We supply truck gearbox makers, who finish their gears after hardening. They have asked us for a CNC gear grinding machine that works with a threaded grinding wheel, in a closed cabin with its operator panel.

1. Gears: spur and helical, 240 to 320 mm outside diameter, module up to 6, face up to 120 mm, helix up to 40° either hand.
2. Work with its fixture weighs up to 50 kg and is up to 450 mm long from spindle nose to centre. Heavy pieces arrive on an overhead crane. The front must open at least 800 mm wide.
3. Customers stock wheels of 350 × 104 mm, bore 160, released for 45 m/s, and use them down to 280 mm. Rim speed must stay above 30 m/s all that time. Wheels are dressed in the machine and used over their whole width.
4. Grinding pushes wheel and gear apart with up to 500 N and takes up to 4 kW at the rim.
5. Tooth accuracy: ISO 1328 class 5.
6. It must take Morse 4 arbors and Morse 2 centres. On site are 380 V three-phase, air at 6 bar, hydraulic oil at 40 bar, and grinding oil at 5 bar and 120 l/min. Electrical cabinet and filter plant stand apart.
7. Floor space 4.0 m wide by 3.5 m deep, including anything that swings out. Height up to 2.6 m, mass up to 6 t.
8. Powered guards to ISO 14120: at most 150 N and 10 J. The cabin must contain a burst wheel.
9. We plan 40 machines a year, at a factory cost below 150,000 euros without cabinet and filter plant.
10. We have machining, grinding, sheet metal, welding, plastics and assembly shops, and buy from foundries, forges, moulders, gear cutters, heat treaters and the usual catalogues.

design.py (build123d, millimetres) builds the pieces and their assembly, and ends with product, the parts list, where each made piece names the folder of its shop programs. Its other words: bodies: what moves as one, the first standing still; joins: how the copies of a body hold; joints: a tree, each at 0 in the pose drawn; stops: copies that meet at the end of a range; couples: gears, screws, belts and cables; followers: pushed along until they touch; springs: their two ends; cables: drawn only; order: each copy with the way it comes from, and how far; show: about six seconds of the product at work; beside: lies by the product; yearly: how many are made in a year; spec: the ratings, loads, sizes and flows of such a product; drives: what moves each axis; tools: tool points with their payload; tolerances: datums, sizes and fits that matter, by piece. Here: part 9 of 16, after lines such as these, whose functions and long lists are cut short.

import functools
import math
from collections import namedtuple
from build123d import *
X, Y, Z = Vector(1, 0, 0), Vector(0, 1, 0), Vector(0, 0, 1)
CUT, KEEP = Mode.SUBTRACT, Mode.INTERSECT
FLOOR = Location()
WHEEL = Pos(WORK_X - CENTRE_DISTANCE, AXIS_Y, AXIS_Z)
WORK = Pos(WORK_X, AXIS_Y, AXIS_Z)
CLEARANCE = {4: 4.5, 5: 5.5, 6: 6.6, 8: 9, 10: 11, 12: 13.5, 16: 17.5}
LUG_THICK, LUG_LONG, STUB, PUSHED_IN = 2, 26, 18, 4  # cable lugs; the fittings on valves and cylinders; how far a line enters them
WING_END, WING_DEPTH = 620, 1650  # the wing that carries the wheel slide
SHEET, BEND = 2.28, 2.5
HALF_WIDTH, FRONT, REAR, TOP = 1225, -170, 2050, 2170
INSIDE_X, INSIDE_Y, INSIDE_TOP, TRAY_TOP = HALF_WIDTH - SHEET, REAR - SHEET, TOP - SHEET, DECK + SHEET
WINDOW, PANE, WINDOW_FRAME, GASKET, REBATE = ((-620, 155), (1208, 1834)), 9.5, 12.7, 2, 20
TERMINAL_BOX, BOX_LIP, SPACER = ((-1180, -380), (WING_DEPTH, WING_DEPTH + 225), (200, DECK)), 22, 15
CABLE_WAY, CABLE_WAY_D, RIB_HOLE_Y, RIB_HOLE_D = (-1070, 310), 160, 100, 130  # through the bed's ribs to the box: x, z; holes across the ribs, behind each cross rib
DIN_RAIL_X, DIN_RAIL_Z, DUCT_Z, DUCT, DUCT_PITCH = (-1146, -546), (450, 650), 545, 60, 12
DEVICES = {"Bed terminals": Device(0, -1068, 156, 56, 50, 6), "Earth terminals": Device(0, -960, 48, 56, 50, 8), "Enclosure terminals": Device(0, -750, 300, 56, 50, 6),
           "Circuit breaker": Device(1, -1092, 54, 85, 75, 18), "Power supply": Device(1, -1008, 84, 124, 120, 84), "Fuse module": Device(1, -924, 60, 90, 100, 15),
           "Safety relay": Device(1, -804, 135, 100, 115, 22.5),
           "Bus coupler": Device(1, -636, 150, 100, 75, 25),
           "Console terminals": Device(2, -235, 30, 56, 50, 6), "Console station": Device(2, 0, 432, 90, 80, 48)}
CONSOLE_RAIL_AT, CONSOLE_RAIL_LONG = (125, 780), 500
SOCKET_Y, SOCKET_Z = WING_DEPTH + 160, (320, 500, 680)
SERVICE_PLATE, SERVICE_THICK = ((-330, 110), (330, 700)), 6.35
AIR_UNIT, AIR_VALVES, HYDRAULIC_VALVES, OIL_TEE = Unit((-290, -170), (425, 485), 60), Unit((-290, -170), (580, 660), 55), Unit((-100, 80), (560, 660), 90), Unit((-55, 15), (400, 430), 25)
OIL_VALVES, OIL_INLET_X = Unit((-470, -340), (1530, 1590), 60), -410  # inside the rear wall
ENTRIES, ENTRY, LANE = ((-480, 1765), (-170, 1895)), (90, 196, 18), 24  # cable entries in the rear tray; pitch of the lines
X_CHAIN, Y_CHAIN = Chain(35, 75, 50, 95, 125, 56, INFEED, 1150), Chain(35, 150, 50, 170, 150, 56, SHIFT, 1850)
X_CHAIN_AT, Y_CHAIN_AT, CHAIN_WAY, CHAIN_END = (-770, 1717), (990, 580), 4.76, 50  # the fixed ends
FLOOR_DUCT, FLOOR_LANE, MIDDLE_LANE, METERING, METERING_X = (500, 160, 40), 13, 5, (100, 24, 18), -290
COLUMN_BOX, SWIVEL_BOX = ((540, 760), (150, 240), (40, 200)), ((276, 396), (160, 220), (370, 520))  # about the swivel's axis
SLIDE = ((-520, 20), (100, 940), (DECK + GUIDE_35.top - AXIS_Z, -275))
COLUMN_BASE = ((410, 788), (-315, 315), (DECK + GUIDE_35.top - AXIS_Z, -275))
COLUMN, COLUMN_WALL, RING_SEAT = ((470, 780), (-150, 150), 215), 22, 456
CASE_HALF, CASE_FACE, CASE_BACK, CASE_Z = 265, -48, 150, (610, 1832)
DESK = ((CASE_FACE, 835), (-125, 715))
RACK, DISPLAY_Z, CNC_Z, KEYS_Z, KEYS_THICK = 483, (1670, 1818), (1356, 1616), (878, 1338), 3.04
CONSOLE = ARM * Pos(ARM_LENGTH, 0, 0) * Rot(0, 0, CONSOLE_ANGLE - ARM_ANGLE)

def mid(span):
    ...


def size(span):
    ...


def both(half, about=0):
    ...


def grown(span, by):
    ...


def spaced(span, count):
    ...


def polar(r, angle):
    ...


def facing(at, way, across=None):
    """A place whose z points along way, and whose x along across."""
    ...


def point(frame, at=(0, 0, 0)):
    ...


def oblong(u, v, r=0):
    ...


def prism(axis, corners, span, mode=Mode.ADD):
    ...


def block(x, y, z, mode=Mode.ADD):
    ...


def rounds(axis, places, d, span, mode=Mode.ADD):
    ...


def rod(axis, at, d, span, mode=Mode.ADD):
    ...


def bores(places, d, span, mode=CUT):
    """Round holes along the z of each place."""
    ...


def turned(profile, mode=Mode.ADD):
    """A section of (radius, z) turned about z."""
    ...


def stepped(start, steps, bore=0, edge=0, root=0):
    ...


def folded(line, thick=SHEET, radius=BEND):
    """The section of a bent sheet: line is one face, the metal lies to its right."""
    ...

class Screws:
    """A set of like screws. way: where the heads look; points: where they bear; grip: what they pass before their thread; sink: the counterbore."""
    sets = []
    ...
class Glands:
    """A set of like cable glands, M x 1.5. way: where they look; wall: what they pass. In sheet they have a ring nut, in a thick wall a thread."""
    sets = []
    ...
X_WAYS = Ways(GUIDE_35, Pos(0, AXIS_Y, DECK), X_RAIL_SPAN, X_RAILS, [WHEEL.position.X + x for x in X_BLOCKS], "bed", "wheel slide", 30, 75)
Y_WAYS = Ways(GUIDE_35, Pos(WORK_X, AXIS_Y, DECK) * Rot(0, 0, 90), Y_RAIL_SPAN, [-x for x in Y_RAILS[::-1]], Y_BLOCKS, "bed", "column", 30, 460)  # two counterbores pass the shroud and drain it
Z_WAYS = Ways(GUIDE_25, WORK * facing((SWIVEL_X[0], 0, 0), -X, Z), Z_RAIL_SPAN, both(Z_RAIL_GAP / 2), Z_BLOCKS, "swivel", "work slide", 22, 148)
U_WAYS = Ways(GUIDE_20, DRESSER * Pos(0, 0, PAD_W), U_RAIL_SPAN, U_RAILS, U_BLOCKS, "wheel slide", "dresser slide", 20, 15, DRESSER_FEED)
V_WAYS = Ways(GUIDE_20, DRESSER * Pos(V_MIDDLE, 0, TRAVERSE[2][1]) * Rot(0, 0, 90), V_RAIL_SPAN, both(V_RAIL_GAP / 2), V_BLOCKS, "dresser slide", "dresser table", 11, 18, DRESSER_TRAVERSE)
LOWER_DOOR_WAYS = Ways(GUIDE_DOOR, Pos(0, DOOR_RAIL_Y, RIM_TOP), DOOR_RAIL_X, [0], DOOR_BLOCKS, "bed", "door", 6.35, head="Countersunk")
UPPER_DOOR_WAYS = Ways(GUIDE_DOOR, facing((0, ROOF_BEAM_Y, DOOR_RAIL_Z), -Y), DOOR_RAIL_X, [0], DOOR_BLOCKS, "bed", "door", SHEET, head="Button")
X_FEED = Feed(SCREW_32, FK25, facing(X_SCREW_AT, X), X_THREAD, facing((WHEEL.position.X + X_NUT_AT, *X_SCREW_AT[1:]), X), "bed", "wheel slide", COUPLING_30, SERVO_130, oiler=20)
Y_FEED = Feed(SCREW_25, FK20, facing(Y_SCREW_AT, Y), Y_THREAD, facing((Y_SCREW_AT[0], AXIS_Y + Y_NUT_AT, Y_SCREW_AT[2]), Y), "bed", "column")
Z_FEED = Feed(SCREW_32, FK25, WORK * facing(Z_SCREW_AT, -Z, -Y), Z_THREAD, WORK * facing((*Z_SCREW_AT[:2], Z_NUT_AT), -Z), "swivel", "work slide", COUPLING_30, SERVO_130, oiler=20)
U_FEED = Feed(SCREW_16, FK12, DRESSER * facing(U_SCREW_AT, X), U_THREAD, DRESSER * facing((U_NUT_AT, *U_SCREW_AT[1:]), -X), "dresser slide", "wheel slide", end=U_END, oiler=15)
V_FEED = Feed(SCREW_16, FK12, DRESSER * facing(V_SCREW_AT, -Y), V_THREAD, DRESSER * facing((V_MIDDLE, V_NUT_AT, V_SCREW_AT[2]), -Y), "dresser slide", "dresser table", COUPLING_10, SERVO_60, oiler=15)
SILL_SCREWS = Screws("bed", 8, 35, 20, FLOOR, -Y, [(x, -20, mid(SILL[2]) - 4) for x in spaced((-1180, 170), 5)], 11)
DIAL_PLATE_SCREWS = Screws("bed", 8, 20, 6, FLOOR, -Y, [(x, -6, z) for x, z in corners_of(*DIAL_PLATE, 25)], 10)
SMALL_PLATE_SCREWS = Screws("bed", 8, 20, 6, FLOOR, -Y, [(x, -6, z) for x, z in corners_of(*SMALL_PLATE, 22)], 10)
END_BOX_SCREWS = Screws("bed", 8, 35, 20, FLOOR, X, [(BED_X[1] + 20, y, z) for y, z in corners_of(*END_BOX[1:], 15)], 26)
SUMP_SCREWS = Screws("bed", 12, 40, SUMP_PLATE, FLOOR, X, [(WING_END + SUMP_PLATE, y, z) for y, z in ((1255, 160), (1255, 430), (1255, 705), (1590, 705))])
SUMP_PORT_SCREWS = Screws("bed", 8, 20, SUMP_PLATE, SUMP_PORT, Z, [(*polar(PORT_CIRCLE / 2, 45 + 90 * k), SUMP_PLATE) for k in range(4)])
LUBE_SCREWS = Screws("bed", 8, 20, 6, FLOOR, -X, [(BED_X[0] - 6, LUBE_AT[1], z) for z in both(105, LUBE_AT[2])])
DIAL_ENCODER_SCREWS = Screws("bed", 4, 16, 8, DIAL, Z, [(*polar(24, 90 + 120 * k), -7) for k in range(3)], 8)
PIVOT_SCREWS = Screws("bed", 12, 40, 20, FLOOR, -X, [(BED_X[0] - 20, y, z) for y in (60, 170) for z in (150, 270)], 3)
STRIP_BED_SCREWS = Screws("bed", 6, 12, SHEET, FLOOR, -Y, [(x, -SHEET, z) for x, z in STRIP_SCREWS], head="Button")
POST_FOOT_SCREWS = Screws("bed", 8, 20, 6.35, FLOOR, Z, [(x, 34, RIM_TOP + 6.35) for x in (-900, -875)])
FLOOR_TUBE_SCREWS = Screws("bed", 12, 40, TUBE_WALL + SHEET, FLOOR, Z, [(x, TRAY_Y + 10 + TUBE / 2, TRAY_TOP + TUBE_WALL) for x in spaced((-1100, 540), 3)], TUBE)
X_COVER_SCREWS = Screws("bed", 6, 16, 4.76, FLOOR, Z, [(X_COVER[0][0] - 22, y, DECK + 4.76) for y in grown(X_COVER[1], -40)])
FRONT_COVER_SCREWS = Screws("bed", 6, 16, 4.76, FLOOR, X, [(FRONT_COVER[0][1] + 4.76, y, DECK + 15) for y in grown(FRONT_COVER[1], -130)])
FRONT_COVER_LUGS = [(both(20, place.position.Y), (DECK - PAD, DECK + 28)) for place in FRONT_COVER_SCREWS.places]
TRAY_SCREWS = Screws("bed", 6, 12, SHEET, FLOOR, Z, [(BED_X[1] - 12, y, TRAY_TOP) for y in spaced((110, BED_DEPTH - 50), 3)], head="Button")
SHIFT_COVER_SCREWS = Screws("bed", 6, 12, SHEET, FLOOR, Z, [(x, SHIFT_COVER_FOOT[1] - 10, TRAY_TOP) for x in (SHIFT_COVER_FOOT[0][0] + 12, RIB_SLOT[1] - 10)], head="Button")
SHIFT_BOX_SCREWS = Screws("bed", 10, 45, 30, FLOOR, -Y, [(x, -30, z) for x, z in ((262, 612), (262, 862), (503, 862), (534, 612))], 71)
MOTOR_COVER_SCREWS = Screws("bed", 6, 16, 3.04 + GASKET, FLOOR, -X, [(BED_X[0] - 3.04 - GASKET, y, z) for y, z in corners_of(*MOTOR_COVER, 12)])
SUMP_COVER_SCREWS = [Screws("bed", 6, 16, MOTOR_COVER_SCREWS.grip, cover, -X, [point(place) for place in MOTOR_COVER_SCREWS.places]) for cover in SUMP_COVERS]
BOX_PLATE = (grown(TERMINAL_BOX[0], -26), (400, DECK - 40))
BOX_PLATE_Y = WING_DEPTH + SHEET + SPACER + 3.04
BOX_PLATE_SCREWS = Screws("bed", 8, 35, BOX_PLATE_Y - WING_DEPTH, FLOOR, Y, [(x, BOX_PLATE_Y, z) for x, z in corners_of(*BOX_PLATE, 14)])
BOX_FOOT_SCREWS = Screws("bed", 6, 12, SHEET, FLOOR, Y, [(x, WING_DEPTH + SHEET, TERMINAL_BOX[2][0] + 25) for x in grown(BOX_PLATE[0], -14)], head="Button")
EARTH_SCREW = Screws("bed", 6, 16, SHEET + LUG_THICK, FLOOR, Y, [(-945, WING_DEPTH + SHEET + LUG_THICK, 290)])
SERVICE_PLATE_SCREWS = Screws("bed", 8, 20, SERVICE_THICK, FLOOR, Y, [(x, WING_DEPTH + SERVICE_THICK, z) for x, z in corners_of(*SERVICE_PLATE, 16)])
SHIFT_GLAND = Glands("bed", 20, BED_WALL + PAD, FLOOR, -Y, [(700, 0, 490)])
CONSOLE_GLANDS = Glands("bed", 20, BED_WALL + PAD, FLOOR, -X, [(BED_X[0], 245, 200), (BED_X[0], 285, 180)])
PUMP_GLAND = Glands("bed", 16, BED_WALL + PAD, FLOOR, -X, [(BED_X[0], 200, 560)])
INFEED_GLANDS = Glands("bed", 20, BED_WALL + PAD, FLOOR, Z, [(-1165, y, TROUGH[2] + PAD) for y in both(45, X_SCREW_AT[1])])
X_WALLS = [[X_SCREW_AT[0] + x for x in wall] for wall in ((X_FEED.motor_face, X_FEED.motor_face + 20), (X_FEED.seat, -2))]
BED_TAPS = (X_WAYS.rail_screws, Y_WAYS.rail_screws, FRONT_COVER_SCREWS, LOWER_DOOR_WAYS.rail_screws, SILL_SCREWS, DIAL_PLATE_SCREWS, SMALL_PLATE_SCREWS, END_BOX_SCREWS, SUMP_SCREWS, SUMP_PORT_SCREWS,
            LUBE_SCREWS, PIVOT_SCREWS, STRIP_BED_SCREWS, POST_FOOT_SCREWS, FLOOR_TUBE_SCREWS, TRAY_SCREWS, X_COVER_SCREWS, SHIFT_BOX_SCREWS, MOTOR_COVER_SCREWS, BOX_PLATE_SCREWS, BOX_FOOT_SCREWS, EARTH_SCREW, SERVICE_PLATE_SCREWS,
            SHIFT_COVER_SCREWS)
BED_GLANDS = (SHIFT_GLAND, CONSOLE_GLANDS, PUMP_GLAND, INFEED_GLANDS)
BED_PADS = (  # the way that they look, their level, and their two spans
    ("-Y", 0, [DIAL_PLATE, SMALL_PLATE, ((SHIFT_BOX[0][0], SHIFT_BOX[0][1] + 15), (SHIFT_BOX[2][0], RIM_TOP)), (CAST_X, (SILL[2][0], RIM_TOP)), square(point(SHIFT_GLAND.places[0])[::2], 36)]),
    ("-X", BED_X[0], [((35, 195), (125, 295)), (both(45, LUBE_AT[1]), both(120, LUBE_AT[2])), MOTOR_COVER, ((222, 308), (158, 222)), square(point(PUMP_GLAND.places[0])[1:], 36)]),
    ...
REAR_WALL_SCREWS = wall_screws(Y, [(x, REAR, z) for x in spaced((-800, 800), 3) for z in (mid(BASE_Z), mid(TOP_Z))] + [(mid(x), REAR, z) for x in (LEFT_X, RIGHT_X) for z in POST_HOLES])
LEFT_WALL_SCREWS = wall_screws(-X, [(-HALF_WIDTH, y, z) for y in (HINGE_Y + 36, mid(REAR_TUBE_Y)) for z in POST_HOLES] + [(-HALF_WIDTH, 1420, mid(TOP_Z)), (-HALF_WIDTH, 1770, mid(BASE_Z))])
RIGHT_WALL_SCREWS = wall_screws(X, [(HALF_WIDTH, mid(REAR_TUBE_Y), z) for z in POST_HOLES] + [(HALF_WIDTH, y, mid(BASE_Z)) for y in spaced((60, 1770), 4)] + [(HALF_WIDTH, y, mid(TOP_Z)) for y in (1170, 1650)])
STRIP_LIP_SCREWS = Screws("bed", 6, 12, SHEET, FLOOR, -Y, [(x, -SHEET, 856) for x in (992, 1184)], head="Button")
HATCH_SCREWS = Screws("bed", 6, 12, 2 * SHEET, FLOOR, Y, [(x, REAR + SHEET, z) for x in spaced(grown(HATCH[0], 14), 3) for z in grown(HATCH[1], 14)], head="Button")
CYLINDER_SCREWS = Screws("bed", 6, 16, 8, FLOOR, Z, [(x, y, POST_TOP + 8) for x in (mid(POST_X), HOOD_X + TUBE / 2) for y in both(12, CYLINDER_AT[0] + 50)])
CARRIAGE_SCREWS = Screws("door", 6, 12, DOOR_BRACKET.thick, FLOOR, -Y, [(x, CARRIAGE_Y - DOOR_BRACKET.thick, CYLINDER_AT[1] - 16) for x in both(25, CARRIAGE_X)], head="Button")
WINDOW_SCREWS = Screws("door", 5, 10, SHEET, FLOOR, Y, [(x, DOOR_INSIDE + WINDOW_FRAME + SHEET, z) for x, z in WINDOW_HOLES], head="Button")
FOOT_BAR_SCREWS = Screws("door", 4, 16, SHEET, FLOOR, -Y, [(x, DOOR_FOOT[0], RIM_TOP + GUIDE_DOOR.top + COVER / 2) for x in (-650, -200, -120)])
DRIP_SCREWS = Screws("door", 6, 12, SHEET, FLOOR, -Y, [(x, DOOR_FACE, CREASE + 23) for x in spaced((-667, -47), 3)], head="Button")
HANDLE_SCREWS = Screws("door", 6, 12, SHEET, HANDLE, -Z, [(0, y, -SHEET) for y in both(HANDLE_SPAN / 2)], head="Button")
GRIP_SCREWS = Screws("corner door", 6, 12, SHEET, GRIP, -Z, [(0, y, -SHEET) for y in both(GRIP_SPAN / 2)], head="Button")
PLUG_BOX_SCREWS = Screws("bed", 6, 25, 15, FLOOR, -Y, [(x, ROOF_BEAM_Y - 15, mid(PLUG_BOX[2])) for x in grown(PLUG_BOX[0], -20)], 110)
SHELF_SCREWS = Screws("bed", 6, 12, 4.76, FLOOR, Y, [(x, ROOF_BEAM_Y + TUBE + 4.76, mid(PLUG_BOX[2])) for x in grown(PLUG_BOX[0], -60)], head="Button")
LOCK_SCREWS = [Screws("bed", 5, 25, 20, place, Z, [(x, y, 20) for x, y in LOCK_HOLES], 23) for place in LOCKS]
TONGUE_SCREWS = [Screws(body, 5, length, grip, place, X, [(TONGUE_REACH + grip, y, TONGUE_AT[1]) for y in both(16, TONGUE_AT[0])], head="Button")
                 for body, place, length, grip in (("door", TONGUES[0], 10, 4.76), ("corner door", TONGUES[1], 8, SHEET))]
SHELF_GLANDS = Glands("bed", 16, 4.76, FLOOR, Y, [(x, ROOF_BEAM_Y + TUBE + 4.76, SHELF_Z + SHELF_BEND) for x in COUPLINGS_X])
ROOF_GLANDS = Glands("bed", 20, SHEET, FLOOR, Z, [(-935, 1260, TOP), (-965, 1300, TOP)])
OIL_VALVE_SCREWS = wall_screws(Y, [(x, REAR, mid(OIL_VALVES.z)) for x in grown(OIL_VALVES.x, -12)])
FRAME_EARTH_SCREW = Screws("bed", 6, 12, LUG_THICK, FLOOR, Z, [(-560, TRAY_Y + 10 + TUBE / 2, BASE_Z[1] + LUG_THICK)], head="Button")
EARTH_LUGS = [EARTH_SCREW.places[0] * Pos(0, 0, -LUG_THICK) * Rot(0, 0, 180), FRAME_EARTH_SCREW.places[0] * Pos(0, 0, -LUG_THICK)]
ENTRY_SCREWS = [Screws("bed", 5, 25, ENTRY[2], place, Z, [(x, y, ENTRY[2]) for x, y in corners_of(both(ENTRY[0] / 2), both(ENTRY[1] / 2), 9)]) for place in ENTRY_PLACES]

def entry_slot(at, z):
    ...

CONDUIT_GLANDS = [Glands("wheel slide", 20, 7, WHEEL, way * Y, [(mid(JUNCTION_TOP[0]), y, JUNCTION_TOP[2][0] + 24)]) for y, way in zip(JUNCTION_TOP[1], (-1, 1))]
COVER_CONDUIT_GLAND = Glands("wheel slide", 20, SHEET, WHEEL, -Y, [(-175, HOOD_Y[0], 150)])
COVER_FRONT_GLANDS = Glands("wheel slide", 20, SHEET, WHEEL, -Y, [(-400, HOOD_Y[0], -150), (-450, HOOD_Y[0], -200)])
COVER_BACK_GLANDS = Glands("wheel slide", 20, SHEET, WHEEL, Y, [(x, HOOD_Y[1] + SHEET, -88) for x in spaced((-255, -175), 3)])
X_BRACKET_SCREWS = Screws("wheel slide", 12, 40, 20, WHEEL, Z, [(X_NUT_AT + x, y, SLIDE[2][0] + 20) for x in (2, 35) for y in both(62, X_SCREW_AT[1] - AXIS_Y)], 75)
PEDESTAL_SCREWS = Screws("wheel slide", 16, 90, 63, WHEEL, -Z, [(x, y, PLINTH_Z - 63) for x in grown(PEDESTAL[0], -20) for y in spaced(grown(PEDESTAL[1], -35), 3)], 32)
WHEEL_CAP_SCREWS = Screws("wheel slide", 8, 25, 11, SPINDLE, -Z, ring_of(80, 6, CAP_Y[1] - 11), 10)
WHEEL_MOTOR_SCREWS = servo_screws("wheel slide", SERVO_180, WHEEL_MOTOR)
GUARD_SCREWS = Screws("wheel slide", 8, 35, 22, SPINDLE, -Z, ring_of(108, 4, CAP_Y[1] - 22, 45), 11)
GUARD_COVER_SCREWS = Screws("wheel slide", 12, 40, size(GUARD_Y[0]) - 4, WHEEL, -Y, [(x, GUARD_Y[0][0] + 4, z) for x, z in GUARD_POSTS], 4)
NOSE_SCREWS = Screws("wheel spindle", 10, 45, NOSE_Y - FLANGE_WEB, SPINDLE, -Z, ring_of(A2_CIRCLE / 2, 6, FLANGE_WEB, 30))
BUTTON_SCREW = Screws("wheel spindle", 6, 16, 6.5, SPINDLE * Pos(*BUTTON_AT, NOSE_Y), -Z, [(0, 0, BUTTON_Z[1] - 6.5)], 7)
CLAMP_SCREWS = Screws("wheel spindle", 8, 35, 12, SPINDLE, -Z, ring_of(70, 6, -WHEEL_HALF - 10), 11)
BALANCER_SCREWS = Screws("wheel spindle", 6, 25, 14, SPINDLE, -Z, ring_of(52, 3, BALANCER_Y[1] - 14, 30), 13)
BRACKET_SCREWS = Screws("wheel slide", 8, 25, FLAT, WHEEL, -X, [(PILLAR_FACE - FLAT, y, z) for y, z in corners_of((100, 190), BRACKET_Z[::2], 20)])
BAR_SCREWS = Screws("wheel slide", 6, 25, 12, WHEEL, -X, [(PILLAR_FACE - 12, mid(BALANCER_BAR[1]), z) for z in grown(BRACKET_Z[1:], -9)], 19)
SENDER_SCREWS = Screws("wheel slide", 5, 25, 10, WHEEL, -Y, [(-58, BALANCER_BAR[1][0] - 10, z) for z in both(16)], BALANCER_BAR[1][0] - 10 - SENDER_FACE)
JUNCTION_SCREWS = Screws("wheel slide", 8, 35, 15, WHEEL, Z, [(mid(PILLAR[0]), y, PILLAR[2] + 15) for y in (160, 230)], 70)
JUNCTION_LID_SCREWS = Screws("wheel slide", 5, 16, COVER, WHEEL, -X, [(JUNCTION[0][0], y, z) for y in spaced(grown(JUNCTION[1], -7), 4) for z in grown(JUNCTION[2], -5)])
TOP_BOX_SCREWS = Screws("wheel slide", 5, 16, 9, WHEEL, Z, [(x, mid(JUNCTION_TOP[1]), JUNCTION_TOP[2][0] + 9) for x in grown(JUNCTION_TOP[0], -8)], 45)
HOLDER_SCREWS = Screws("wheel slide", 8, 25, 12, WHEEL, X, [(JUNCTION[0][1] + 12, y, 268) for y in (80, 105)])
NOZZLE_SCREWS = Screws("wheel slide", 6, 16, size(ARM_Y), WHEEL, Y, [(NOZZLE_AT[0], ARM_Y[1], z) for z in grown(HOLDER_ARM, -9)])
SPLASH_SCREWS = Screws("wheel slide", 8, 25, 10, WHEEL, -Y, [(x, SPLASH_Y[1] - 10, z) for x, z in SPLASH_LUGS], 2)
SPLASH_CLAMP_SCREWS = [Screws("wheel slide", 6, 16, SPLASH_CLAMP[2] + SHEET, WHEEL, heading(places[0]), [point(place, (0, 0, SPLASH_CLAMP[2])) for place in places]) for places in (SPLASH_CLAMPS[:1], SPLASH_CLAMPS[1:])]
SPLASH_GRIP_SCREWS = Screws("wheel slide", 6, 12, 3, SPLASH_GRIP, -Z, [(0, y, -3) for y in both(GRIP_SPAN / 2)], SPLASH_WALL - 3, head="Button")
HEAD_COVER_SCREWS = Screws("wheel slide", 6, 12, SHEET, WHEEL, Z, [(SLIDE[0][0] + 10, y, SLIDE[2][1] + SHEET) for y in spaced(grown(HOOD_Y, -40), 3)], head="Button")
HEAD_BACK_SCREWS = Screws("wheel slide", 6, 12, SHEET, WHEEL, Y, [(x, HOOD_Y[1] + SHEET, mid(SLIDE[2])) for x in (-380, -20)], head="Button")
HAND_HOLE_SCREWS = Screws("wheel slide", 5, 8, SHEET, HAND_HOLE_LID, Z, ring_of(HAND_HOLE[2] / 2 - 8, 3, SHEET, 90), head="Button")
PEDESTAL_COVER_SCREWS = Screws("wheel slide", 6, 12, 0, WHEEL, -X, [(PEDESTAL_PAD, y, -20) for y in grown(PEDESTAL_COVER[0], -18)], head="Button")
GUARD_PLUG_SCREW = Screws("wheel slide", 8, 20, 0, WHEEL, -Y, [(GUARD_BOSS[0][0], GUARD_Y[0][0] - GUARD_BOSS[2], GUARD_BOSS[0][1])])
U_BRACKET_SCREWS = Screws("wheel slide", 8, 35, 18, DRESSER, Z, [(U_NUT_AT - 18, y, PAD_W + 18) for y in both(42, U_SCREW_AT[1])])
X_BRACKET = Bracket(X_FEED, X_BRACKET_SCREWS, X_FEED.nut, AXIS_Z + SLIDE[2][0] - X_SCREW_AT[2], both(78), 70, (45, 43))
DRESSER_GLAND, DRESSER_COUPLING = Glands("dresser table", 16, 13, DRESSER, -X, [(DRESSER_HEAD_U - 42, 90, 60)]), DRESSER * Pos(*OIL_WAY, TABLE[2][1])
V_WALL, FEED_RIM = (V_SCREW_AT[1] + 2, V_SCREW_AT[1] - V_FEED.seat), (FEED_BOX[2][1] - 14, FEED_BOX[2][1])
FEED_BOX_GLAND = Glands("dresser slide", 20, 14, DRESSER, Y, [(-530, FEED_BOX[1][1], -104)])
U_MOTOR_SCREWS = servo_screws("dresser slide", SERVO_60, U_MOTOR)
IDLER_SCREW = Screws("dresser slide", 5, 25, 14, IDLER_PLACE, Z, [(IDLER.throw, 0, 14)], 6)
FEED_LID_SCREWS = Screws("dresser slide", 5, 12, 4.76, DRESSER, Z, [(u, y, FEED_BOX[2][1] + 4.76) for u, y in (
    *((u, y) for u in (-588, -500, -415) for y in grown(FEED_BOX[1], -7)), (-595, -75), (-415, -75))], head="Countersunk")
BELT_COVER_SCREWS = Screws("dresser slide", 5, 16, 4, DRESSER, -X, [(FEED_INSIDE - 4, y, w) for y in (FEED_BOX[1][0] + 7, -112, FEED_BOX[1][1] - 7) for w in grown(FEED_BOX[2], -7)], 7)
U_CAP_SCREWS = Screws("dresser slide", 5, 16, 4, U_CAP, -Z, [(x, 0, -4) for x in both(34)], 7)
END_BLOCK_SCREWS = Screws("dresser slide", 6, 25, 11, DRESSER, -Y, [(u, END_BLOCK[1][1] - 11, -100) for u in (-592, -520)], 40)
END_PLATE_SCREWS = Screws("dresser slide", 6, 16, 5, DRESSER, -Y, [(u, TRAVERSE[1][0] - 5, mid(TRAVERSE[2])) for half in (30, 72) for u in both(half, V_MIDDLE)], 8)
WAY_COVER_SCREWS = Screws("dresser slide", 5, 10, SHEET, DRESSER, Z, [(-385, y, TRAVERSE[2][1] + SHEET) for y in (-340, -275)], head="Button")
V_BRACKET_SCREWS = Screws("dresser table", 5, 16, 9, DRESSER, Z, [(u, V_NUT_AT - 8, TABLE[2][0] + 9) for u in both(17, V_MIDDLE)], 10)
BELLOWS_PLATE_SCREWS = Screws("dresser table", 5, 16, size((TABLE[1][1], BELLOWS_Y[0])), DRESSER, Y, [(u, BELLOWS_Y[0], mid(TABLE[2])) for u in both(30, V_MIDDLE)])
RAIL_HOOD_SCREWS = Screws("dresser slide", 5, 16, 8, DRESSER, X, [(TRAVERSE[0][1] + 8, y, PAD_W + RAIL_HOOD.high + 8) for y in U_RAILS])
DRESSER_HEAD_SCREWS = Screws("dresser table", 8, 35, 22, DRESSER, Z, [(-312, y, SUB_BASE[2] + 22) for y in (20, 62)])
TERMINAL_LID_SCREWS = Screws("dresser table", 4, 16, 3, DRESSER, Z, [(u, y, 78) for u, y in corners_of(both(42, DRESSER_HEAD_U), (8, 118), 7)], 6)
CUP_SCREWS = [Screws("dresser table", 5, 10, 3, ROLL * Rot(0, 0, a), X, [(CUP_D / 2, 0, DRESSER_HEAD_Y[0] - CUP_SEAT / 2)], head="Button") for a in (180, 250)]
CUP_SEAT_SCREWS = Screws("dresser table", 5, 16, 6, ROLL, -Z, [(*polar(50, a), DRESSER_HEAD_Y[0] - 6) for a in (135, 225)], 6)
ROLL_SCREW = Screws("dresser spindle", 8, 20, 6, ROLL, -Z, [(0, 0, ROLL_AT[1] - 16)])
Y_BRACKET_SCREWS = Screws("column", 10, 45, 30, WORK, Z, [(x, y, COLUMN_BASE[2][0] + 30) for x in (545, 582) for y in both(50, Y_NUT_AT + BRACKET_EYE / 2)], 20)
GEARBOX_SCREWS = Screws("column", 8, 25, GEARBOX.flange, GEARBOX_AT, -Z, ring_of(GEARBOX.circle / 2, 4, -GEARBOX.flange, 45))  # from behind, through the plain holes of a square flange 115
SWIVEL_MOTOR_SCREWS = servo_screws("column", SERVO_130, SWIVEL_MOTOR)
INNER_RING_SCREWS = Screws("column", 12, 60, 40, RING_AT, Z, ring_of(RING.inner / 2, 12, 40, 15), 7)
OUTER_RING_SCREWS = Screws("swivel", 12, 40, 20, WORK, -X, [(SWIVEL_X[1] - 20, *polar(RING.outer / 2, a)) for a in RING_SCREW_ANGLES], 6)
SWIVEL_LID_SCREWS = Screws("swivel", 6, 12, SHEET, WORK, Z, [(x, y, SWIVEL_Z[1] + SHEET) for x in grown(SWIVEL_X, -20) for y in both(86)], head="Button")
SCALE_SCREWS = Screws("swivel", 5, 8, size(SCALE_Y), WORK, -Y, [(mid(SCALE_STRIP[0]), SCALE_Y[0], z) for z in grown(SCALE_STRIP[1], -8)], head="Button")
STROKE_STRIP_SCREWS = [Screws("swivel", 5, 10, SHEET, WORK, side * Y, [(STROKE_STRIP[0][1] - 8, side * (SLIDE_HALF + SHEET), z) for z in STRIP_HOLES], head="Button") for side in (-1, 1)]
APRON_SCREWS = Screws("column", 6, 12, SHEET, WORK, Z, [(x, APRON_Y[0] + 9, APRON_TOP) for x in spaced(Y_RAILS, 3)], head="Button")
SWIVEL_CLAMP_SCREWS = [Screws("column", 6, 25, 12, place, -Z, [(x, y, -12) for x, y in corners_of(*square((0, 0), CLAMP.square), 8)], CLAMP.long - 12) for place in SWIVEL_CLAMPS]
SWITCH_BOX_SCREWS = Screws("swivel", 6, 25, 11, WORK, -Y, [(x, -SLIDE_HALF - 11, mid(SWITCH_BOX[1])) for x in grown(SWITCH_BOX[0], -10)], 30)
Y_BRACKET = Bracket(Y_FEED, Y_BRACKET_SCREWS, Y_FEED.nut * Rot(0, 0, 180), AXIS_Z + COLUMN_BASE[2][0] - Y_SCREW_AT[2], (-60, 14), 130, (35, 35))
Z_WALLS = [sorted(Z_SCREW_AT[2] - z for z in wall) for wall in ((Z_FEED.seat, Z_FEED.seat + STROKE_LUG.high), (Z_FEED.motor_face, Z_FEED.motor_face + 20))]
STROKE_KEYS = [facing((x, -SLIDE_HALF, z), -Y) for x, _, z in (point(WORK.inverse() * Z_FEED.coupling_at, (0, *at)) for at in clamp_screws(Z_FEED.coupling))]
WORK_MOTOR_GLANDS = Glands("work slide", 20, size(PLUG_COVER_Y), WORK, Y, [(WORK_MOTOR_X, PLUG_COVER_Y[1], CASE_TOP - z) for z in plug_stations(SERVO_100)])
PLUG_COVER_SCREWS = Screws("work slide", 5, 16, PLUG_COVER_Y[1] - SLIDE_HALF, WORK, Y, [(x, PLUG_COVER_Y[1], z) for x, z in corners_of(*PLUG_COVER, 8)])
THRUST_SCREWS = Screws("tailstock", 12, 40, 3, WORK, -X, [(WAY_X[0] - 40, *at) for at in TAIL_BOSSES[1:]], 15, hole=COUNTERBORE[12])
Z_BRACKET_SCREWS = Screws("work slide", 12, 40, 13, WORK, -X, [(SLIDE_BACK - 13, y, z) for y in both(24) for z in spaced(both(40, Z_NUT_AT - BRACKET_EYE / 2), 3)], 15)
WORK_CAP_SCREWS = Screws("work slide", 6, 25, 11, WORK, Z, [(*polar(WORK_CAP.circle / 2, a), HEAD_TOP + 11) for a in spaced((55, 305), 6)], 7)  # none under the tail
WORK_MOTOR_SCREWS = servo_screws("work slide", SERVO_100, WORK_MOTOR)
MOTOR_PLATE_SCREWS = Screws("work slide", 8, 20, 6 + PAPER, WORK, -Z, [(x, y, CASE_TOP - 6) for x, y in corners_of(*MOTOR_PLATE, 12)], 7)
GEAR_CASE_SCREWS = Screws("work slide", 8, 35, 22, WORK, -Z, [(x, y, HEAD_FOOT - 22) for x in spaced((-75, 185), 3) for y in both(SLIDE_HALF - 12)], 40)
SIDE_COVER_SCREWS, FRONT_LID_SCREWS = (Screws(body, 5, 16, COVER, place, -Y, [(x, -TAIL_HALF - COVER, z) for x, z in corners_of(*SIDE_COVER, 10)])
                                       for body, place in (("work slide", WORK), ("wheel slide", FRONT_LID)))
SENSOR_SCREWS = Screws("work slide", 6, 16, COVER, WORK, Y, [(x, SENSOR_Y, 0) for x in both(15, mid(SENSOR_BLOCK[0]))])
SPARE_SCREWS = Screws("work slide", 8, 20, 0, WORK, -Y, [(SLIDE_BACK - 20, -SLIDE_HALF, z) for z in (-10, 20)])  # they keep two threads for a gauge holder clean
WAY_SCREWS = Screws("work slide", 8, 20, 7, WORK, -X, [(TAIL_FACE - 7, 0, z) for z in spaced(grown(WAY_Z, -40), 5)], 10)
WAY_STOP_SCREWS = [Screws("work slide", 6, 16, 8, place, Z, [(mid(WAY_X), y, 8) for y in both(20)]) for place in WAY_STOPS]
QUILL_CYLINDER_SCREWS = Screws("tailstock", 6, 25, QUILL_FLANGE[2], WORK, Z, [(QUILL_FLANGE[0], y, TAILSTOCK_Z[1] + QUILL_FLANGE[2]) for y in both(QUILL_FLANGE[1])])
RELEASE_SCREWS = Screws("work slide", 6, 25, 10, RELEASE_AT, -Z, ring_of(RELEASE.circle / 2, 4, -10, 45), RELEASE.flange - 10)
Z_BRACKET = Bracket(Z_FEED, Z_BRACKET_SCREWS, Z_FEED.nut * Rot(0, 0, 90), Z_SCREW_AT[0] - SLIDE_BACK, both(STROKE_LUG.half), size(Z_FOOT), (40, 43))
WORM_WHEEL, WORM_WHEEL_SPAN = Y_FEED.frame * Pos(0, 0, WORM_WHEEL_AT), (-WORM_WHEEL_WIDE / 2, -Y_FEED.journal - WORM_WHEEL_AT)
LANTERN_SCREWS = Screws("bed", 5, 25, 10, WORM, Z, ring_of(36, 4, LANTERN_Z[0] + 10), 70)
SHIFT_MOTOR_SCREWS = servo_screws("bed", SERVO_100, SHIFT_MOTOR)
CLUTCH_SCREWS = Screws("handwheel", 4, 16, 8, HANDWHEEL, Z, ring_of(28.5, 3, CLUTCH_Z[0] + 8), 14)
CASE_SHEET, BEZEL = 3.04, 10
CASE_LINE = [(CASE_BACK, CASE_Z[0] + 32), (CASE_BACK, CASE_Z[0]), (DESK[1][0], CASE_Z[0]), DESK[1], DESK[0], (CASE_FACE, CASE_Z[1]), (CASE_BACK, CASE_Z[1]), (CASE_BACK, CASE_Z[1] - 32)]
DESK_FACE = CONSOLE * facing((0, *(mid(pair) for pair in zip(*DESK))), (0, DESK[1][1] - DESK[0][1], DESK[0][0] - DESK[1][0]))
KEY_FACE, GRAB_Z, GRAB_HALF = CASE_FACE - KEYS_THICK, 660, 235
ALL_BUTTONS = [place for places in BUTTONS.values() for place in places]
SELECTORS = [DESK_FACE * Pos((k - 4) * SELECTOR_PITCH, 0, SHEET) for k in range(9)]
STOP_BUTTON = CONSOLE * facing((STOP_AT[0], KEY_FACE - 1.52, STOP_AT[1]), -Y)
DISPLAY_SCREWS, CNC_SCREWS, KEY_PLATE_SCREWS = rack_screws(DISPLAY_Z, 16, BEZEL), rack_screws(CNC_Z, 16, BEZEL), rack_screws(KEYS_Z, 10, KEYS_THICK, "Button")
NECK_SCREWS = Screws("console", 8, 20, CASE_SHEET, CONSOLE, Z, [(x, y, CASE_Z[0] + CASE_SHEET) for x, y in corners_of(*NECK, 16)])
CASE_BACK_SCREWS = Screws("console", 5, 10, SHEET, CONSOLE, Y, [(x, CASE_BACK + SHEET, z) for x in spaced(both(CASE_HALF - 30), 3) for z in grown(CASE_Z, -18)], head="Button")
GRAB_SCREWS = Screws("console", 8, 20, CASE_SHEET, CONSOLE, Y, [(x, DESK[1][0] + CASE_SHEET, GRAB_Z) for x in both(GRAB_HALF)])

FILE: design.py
def make_console_shell():
    with BuildPart() as shell:
        prism("X", folded(CASE_LINE, CASE_SHEET, 4), both(CASE_HALF - CASE_SHEET))
        for z, inset in ((DISPLAY_Z, 18), (CNC_Z, 18), (KEYS_Z, 14)):
            prism("Y", oblong(both(RACK / 2 - 18), grown(z, -inset), 4), (CASE_FACE, CASE_FACE + CASE_SHEET), CUT)
        rod("Z", (0, 0), 120, (CASE_Z[0], CASE_Z[0] + CASE_SHEET), CUT)
        bores([CONSOLE.inverse() * place for place in SELECTORS], 22.3, (-10, 0))
        for held in (NECK_SCREWS, GRAB_SCREWS):
            held.clear()
        for held in (DISPLAY_SCREWS, CNC_SCREWS, KEY_PLATE_SCREWS, CASE_BACK_SCREWS):
            held.tap()
    return shell.part


@functools.cache
def make_console_side():
    with BuildPart() as side:
        prism("X", [(*corner, 4) for corner in CASE_LINE[1:-1]], both(CASE_SHEET / 2))
    return side.part


def make_console_back():
    with BuildPart() as back:
        prism("Y", oblong(both(CASE_HALF), grown(CASE_Z, -6), 4), (CASE_BACK, CASE_BACK + SHEET))
        CASE_BACK_SCREWS.clear()
    return back.part


def rack_unit(z, deep, held):
    prism("Y", oblong(both(RACK / 2), z, 3), (CASE_FACE - BEZEL, CASE_FACE))
    block(both(RACK / 2 - 24), (CASE_FACE, CASE_FACE + deep), grown(z, -24))
    held.clear()

def make_position_display():
    front = (CASE_FACE - BEZEL, CASE_FACE - BEZEL + 2)
    with BuildPart() as display:
        rack_unit(DISPLAY_Z, 60, DISPLAY_SCREWS)
        for x in (-140, 0, 140):
            for z in both(26, mid(DISPLAY_Z)):
                block(both(62, x), front, both(19, z), CUT)  # a window for each axis
    return display.part


@functools.cache
def make_panel_keys():
    face = CASE_FACE - BEZEL
    digits = [(x, z) for x in spaced((170, 210), 3) for z in spaced((1490, 1562), 4)]
    cursor = [(112, 1506), *((112 + u, 1506 + v) for u, v in (polar(22, 90 * k) for k in range(4)))]
    with BuildPart() as mat:
        block((76, 222), (face + 2, face + 4), (1472, 1576))
        with Locations(*[(x, face, z) for x, z in digits + cursor + [(x, 1562) for x in spaced((90, 134), 3)]]):
            Box(18, 6, 20)
    return mat.part


def make_control_panel():
    face, keys = CASE_FACE - BEZEL, make_panel_keys()
    with BuildPart() as panel:
        rack_unit(CNC_Z, 110, CNC_SCREWS)
        prism("Y", oblong((-205, 45), (CNC_Z[0] + 48, CNC_Z[1] - 28), 4), (face, face + 3), CUT)  # screen
        add(keys, mode=CUT)
        with Locations(*[(x, face, CNC_Z[0] + 26) for x in spaced((-190, 30), 8)]):
            Box(17, 4, 17)  # soft keys
        rod("Y", (100, 1420), 36, (face - 14, face))  # feed override
        prism("Y", oblong((172, 208), (1440, 1454), 4), (face - 2, face))  # lid of the data port
    return panel.part


def make_key_plate():
    with BuildPart() as plate:
        prism("Y", oblong(both(RACK / 2), KEYS_Z, 3), (KEY_FACE, CASE_FACE))
        bores([CONSOLE.inverse() * place for place in ALL_BUTTONS], 16.2, (-5, 0))
        bores([CONSOLE.inverse() * STOP_BUTTON], 22.3, (-6, 0))  # 22 mm to IEC 60947-5-1
        KEY_PLATE_SCREWS.clear()
    return plate.part


def make_selector_strip():
    with BuildPart() as strip:
        prism("Z", oblong(both(RACK / 2), both(42), 3), (0, SHEET))
        bores([DESK_FACE.inverse() * place for place in SELECTORS], 22.3, (-SHEET, 0))
    return strip.part


def make_stop_label():
    with BuildPart() as label:
        prism("Z", oblong(both(36), both(33), 3), (-1.52, 0))
        rod("Z", (0, 0), 22.3, (-1.52, 0), CUT)
    return label.part


@functools.cache
def make_push_button():
    with BuildPart() as button:
        prism("Z", oblong(both(12), both(12), 1), (0, 7))
        prism("Z", oblong(both(10), both(10), 1), (7, 10))
        stepped(-32, [(14, -14), (16, 0)])
    return button.part


@functools.cache
def make_selector():
    with BuildPart() as selector:
        stepped(-45, [(20, -18), (22, 0), (30, 12)])
        prism("Z", oblong(both(4), both(14), 2), (12, 27))
    return selector.part


def make_stop_button():
    with BuildPart() as button:
        turned([(0, -45), (10, -45), (10, -18), (11, -18), (11, 0), (15, 0), (15, 12), (11, 12), (11, 20), (20, 22), (20, 33, 5), (0, 35)])
    return button.part


@functools.cache
def make_ring_nut(d):
    with BuildPart() as nut:
        stepped(0, [(d + 6, 5)], d)
    return nut.part


def make_grab_bar():
    face, out = DESK[1][0], DESK[1][0] - 110
    with BuildPart() as bar:
        rod("X", (out, GRAB_Z), 25, both(GRAB_HALF))
        rounds("Y", [(x, GRAB_Z) for x in both(GRAB_HALF)], 24, (out, face))
        with Locations(*[(x, out, GRAB_Z) for x in both(GRAB_HALF)]):
            Box(34, 34, 34)
        GRAB_SCREWS.tap()
    return bar.part


def make_pendant():
    with BuildPart() as pendant:
        prism("Z", oblong(both(115), both(45), 14), (0, 50))
        fillet(pendant.edges().group_by(Axis.Z)[-1], 8)
        prism("Z", oblong((-95, 30), both(30), 4), (48, 50), CUT)  # keypad
        rod("Z", (72, 0), 52, (50, 62))  # hand wheel
        rod("X", (0, 25), 18, (-135, -115))  # gland
    return pendant.part


# ================================================================ services
BOX_X, BOX_Y, BOX_Z = TERMINAL_BOX
BOX_FRAME_Y, LID_FACE, UNIT_Y = (BOX_Y[1] - 4.76, BOX_Y[1]), BOX_Y[1] + GASKET + SHEET, WING_DEPTH + SERVICE_THICK
SOCKETS = [facing((BOX_X[0], SOCKET_Y, z), -X) for z in SOCKET_Z]
DIN_RAILS = [*(facing((0, BOX_PLATE_Y, z), Y) for z in DIN_RAIL_Z), CONSOLE * facing((0, *CONSOLE_RAIL_AT), -Y)]
DEVICE_PLACES = {name: DIN_RAILS[device.rail] * Pos(device.x, 0, 0) for name, device in DEVICES.items()}
SPACERS = [place * Pos(0, 0, -3.04 - SPACER) for place in BOX_PLATE_SCREWS.places]
VALVE_GLAND = Glands("bed", 20, SHEET, FLOOR, X, [(BOX_X[1], ENTRIES[0][1] - 2.5 * LANE, DIN_RAIL_Z[1])])
AIR_FEED = [facing((unit.x[1], UNIT_Y + 30, mid(unit.z)), X) for unit in (AIR_UNIT, AIR_VALVES)]
AIR_PORTS = [facing((x, UNIT_Y + AIR_VALVES.deep, mid(AIR_VALVES.z)), Y) for x in spaced(grown(AIR_VALVES.x, -27), 4)[::-1]]
HYDRAULIC_PORTS = [facing((x, UNIT_Y + HYDRAULIC_VALVES.deep, mid(HYDRAULIC_VALVES.z)), Y) for x in spaced(grown(HYDRAULIC_VALVES.x, -30), 4)]
COILS_X = spaced(grown(HYDRAULIC_VALVES.x, -40), 3)
TEE_PORTS = [*(facing((x, UNIT_Y + OIL_TEE.deep, mid(OIL_TEE.z)), Y) for x in both(10, mid(OIL_TEE.x))), facing((mid(OIL_TEE.x), UNIT_Y + 14, OIL_TEE.z[0]), -Z)]
OIL_PORTS = [facing((OIL_INLET_X, INSIDE_Y - OIL_VALVES.deep, mid(OIL_VALVES.z)), -Y), facing((OIL_VALVES.x[0], INSIDE_Y - 40, mid(OIL_VALVES.z)), -X)]
VALVE_PLUGS = [facing((AIR_VALVES.x[0], UNIT_Y + 44, AIR_VALVES.z[1] - 15), -X), facing((COILS_X[0] - 22, UNIT_Y + 50, HYDRAULIC_VALVES.z[1] + 45), -X),
               facing((OIL_INLET_X - 50, INSIDE_Y - 30, OIL_VALVES.z[1] + 30), -X)]
CHAINS = (X_CHAIN, Y_CHAIN)
CHAIN_FEET = [Pos(*X_CHAIN_AT, TRAY_TOP + CHAIN_WAY), Pos(*Y_CHAIN_AT, TRAY_TOP + CHAIN_WAY) * Rot(0, 0, 90)]
CHAIN_HEADS = [foot * Pos(-mid(chain.travel), 0, chain.high + 2 * chain.bend + 7) for chain, foot in zip(CHAINS, CHAIN_FEET)]
FLOOR_DUCTS = [Pos(340, ENTRIES[0][1] - 3 * LANE + MIDDLE_LANE * FLOOR_LANE, TRAY_TOP), Pos(Y_CHAIN_AT[0], 1080, TRAY_TOP) * Rot(0, 0, 90)]
METERING_BLOCKS = [WHEEL * facing((METERING_X, SLIDE[1][1], mid(SLIDE[2])), Y, -X), WORK * facing((612, COLUMN_BASE[1][1], mid(COLUMN_BASE[2])), Y, -X)]
COLUMN_INLETS = [WORK * facing((COLUMN_BOX[0][1], y, z), X) for y in both(20, mid(COLUMN_BOX[1])) for z in spaced(grown(COLUMN_BOX[2], -40), 3)]
COLUMN_OUTLETS = [WORK * facing((x, mid(COLUMN_BOX[1]), COLUMN_BOX[2][1]), Z) for x in both(20, COLUMN_BOX[0][1] - 45)]
SWIVEL_OUTLETS = [WORK * facing((mid(SWIVEL_BOX[0]) + x, mid(SWIVEL_BOX[1]), SWIVEL_BOX[2][way > 0]), way * Z) for x, way in ((14, -1), (42, -1), (-20, 1), (20, 1), (-14, -1), (-42, -1))]
ARCH_ENDS = [WORK * facing((mid(box[0]), box[1][1], mid(box[2])), Y) for box in (COLUMN_BOX, SWIVEL_BOX)]

LID_SCREWS = Screws("bed", 6, 12, GASKET + SHEET, FLOOR, Y, [(x, LID_FACE, z) for i, x in enumerate(spaced(grown(BOX_X, -12), 3)) for k, z in enumerate(spaced(grown(BOX_Z, -12), 3)) if (i, k) != (1, 1)], head="Button")
SOCKET_SCREWS = Screws("bed", 5, 10, 4, FLOOR, -X, [(BOX_X[0] - 4, SOCKET_Y, z) for middle in SOCKET_Z for z in both(65, middle)], head="Button")
DIN_RAIL_SCREWS = Screws("bed", 5, 8, 1, FLOOR, Y, [(x, BOX_PLATE_Y + 1, z) for x in grown(DIN_RAIL_X, -60) for z in DIN_RAIL_Z], head="Button")
DUCT_SCREWS = Screws("bed", 5, 8, 2, FLOOR, Y, [(x, BOX_PLATE_Y + 2, DUCT_Z) for x in grown(DIN_RAIL_X, -30)], head="Button")
CONSOLE_RAIL_SCREWS = Screws("console", 5, 8, 1, DIN_RAILS[2], Z, [(x, 0, 1) for x in both(CONSOLE_RAIL_LONG / 2 - 60)], head="Button")

UNIT_SCREWS = {unit: Screws("bed", 5, 16, 10, FLOOR, Y, [(x, UNIT_Y + 10, mid(unit.z)) for x in grown(unit.x, -8)], unit.deep) for unit in (AIR_UNIT, AIR_VALVES, HYDRAULIC_VALVES, OIL_TEE)}
CHAIN_FOOT_SCREWS = [Screws("bed", 5, 8, 4, foot, Z, [(CHAIN_END - 12, y, 4) for y in both(chain.inside_wide / 2 - 12)], head="Button") for chain, foot in zip(CHAINS, CHAIN_FEET)]
CHAIN_HEAD_SCREWS = [Screws(body, 5, 10, 4.76, head, Z, [(20, y, 4.76) for y in both(chain.inside_wide / 2 - 12)], head="Button") for body, chain, head in zip(("wheel slide", "column"), CHAINS, CHAIN_HEADS)]
CARRIER_SCREWS = Screws("column", 8, 20, 4.76, WORK, X, [(COLUMN[0][1] + 4.76, y, z) for y in both(112) for z in (-110, -30)])
METERING_SCREWS = [Screws(body, 5, 25, METERING[2], place, Z, [(x, 0, METERING[2]) for x in both(METERING[0] / 2 - 6)]) for body, place in zip(("wheel slide", "column"), METERING_BLOCKS)]
COLUMN_BOX_SCREWS, SWIVEL_BOX_SCREWS = (Screws(body, 6, 16, 9, WORK, Y, [(x, box[1][0] + 9, z) for x, z in zip(grown(box[0], -12), grown(box[2], -12))], size(box[1]))
                                        for body, box in (("column", COLUMN_BOX), ("swivel", SWIVEL_BOX)))


def make_terminal_box():
    (back, _), (low, top) = BOX_Y, BOX_Z
    with BuildPart() as shell:
        prism("X", folded([(BOX_FRAME_Y[0], low), (back, low), (back, top), (BOX_FRAME_Y[0], top)]), grown(BOX_X, -SHEET))
        rod("Y", CABLE_WAY, CABLE_WAY_D, (back, back + SHEET), CUT)
        entry_slot(ENTRIES[0], (top - SHEET, top))
        for held in (BOX_PLATE_SCREWS, BOX_FOOT_SCREWS, EARTH_SCREW):
            held.clear()
    return shell.part


def box_side(x):
    (back, _), (low, top), front = BOX_Y, BOX_Z, BOX_FRAME_Y[0]
    prism("X", [(front, low), (back, low, BEND + SHEET), (back, top, BEND + SHEET), (front, top)], x)


def make_socket_wall():
    span = (BOX_X[0], BOX_X[0] + SHEET)
    with BuildPart() as side:
        box_side(span)
        for z in SOCKET_Z:
            prism("X", oblong(both(17.5, SOCKET_Y), both(56, z), 2), span, CUT)  # cut-out of size 24 B, EN 175301-801
        SOCKET_SCREWS.tap()
    return side.part


def make_gland_wall():
    with BuildPart() as side:
        box_side((BOX_X[1] - SHEET, BOX_X[1]))
        VALVE_GLAND.seat()
    return side.part


def box_rim(span, inset=0):
    prism("Y", oblong(grown(BOX_X, -inset), grown(BOX_Z, -inset), 2), span)
    prism("Y", oblong(grown(BOX_X, -BOX_LIP), grown(BOX_Z, -BOX_LIP), 6), span, CUT)


def make_terminal_box_frame():
    with BuildPart() as frame:
        box_rim(BOX_FRAME_Y)
        LID_SCREWS.tap()
    return frame.part


def make_terminal_box_gasket():
    with BuildPart() as gasket:
        box_rim((BOX_Y[1], BOX_Y[1] + GASKET), 2)
        LID_SCREWS.clear()
    return gasket.part


def make_terminal_box_lid():
    with BuildPart() as lid:
        prism("Y", oblong(grown(BOX_X, -2), grown(BOX_Z, -2), 4), (LID_FACE - SHEET, LID_FACE))
        LID_SCREWS.clear()
    return lid.part


def make_mounting_plate():
    with BuildPart() as plate:
        prism("Y", oblong(*BOX_PLATE, 4), (BOX_PLATE_Y - 3.04, BOX_PLATE_Y))
        BOX_PLATE_SCREWS.clear()
        for held in (DIN_RAIL_SCREWS, DUCT_SCREWS):
            held.tap()
    return plate.part


@functools.cache
def make_spacer():
    with BuildPart() as spacer:
        stepped(0, [(18, SPACER)], 8.4)
    return spacer.part


@functools.cache
def make_socket():  # size 24 B
    with BuildPart() as socket:
        prism("Z", oblong(both(22), both(71), 3), (0, 4))
        prism("Z", oblong(both(21), both(58), 4), (4, 29))
        prism("Z", oblong(both(17.5), both(54), 2), (14, 29), CUT)
        block(both(17), both(52), (-20, 0))
        block((21, 27), both(50), (12, 24))  # locking lever
        rounds("Z", [(0, y) for y in both(65)], CLEARANCE[5], (0, 4), CUT)
    return socket.part


@functools.cache
def make_din_rail(long):  # TH 35 x 7.5, EN 60715
    side = [(13.5, 0), (13.5, 6.5), (17.5, 6.5), (17.5, 7.5), (12.5, 7.5), (12.5, 1)]
    with BuildPart() as rail:
        prism("X", side + [(-y, z) for y, z in side[::-1]], both(long / 2))
        rounds("Z", [(x, 0) for x in both(long / 2 - 60)], CLEARANCE[5], (0, 1), CUT)
    return rail.part


def make_device(device):  # its feet hook behind a TH 35 rail that lies on z = 0
    half, top = device.high / 2, 7.5 + device.deep
    side = [(17.55, 7.5), (17.55, 6.45), (16.9, 6.45), (17.9, 4), (19, 4), (19, 14), (21, 14), (21, 7.5), (half, 7.5), (half, top - 12), (half - 12, top - 12), (half - 12, top)]
    with BuildPart() as part:
        prism("X", side + [(-y, z) for y, z in side[::-1]], both(device.wide / 2))
        for x in spaced(both(device.wide / 2), round(device.wide / device.pitch) + 1)[1:-1]:
            block(both(0.3, x), both(half), (top - 2, top), CUT)
    return part.part


def duct_slot(x):
    return DIN_RAIL_X[0] + DUCT_PITCH * (math.floor((x - DIN_RAIL_X[0]) / DUCT_PITCH) + 0.5)


def make_wiring_duct():
    y, z = (BOX_PLATE_Y, BOX_PLATE_Y + DUCT), both(DUCT / 2, DUCT_Z)
    with BuildPart() as duct:
        block(DIN_RAIL_X, y, z)
        block(DIN_RAIL_X, (y[0] + 2, y[1]), grown(z, -2), CUT)
        with Locations(*[(duct_slot(x), mid(y) + 4, DUCT_Z) for x in range(*DIN_RAIL_X, DUCT_PITCH)]):
            Box(DUCT_PITCH / 2, DUCT - 8, DUCT, mode=CUT)
        DUCT_SCREWS.clear()
    return duct.part


def entry_hole(entry, side, row):
    return Vector(ENTRIES[entry][0] + 14 * side, ENTRIES[entry][1] + (row - 3) * LANE, TRAY_TOP)


@functools.cache
def make_entry_plate():
    with BuildPart() as plate:
        prism("Z", oblong(both(ENTRY[0] / 2), both(ENTRY[1] / 2), 8), (0, ENTRY[2]))
        rounds("Z", [(x, y) for x in both(14) for y in spaced(both(3 * LANE), 7)], 17, (0, ENTRY[2]), CUT)
        ENTRY_SCREWS[1].clear()
    return plate.part


def make_service_plate():
    with BuildPart() as plate:
        prism("Y", oblong(*SERVICE_PLATE, 8), (WING_DEPTH, UNIT_Y))
        SERVICE_PLATE_SCREWS.clear()
        for held in UNIT_SCREWS.values():
            held.tap()
    return plate.part


def unit_body(unit, ports, d):
    prism("Y", oblong(unit.x, unit.z, 3), (UNIT_Y, UNIT_Y + unit.deep))
    bores(ports, d, (0, STUB), Mode.ADD)
    UNIT_SCREWS[unit].clear()


def make_air_unit():
    (low, top), shut_off, regulator, y = AIR_UNIT.z, AIR_UNIT.x[0] + 35, AIR_UNIT.x[1] - 40, UNIT_Y + AIR_UNIT.deep / 2
    with BuildPart() as unit:
        unit_body(AIR_UNIT, AIR_FEED[:1], 14)
        rod("Z", (regulator, y), 44, (low - 85, low))  # filter bowl
        rod("Z", (regulator, y), 38, (top, top + 50))
        rod("Z", (shut_off, y), 30, (top, top + 22))
        rod("Y", (regulator, mid(AIR_UNIT.z)), 40, (y, UNIT_Y + AIR_UNIT.deep + 22))  # gauge
        rod("Y", (shut_off, mid(AIR_UNIT.z)), 12, (y, UNIT_Y + AIR_UNIT.deep + 32))  # plug nipple for the shop's air
    return unit.part


def make_air_valves():
    with BuildPart() as valves:
        unit_body(AIR_VALVES, [*AIR_PORTS, AIR_FEED[1], VALVE_PLUGS[0]], 14)
        bores(VALVE_PLUGS[:1], 5, (STUB - PUSHED_IN, STUB))
        rounds("Z", [(point(port)[0], UNIT_Y + 25) for port in AIR_PORTS], 18, (AIR_VALVES.z[0] - 35, AIR_VALVES.z[0]))  # coils
    return valves.part


def make_hydraulic_valves():
    (low, top), y = HYDRAULIC_VALVES.z, UNIT_Y + 50
    with BuildPart() as valves:
        unit_body(HYDRAULIC_VALVES, [*HYDRAULIC_PORTS, VALVE_PLUGS[1]], 16)
        for x in COILS_X:
            block(both(22, x), both(22, y), (top, top + 65))
        rod("X", (y, top + 45), 12, COILS_X[::2])  # from coil to coil
        rounds("Z", [(x, y) for x in COILS_X[::2]], 24, (low - 45, low))  # couplings for the power pack's two hoses
    return valves.part


def make_oil_tee():
    with BuildPart() as tee:
        unit_body(OIL_TEE, TEE_PORTS, 12)
    return tee.part

def make_oil_valves():
    top, y = OIL_VALVES.z[1], (INSIDE_Y - OIL_VALVES.deep, INSIDE_Y)
    with BuildPart() as valves:
        prism("Y", oblong(OIL_VALVES.x, OIL_VALVES.z, 3), y)
        rod("Y", (OIL_INLET_X, mid(OIL_VALVES.z)), 41.9, (INSIDE_Y, REAR + 35))  # G1 1/4, for the hose from the filter plant
        bores(OIL_PORTS[:1], 44, (0, 60), Mode.ADD)
        bores([OIL_PORTS[1], VALVE_PLUGS[2]], 16, (0, STUB), Mode.ADD)
        block(both(50, OIL_INLET_X), grown(y, -10), (top, top + 55))  # coils
        OIL_VALVE_SCREWS.tap()
    return valves.part


def chain_links(chain):
    return math.ceil((size(chain.travel) / 2 + math.pi * chain.bend) / chain.pitch + 1.5)


def lower_run(chain):
    return (chain_links(chain) * chain.pitch - math.pi * chain.bend + mid(chain.travel)) / 2


def chain_pin(chain, along):
    """Where the chain's middle line lies, so far from its fixed end: x and z."""
    lower, loop = lower_run(chain), math.pi * chain.bend
    turn = min(max(along - lower, 0), loop) / chain.bend
    return (max(along - lower - loop, 0) - min(along, lower) - chain.bend * math.sin(turn), chain.high / 2 + chain.bend * (1 - math.cos(turn)))
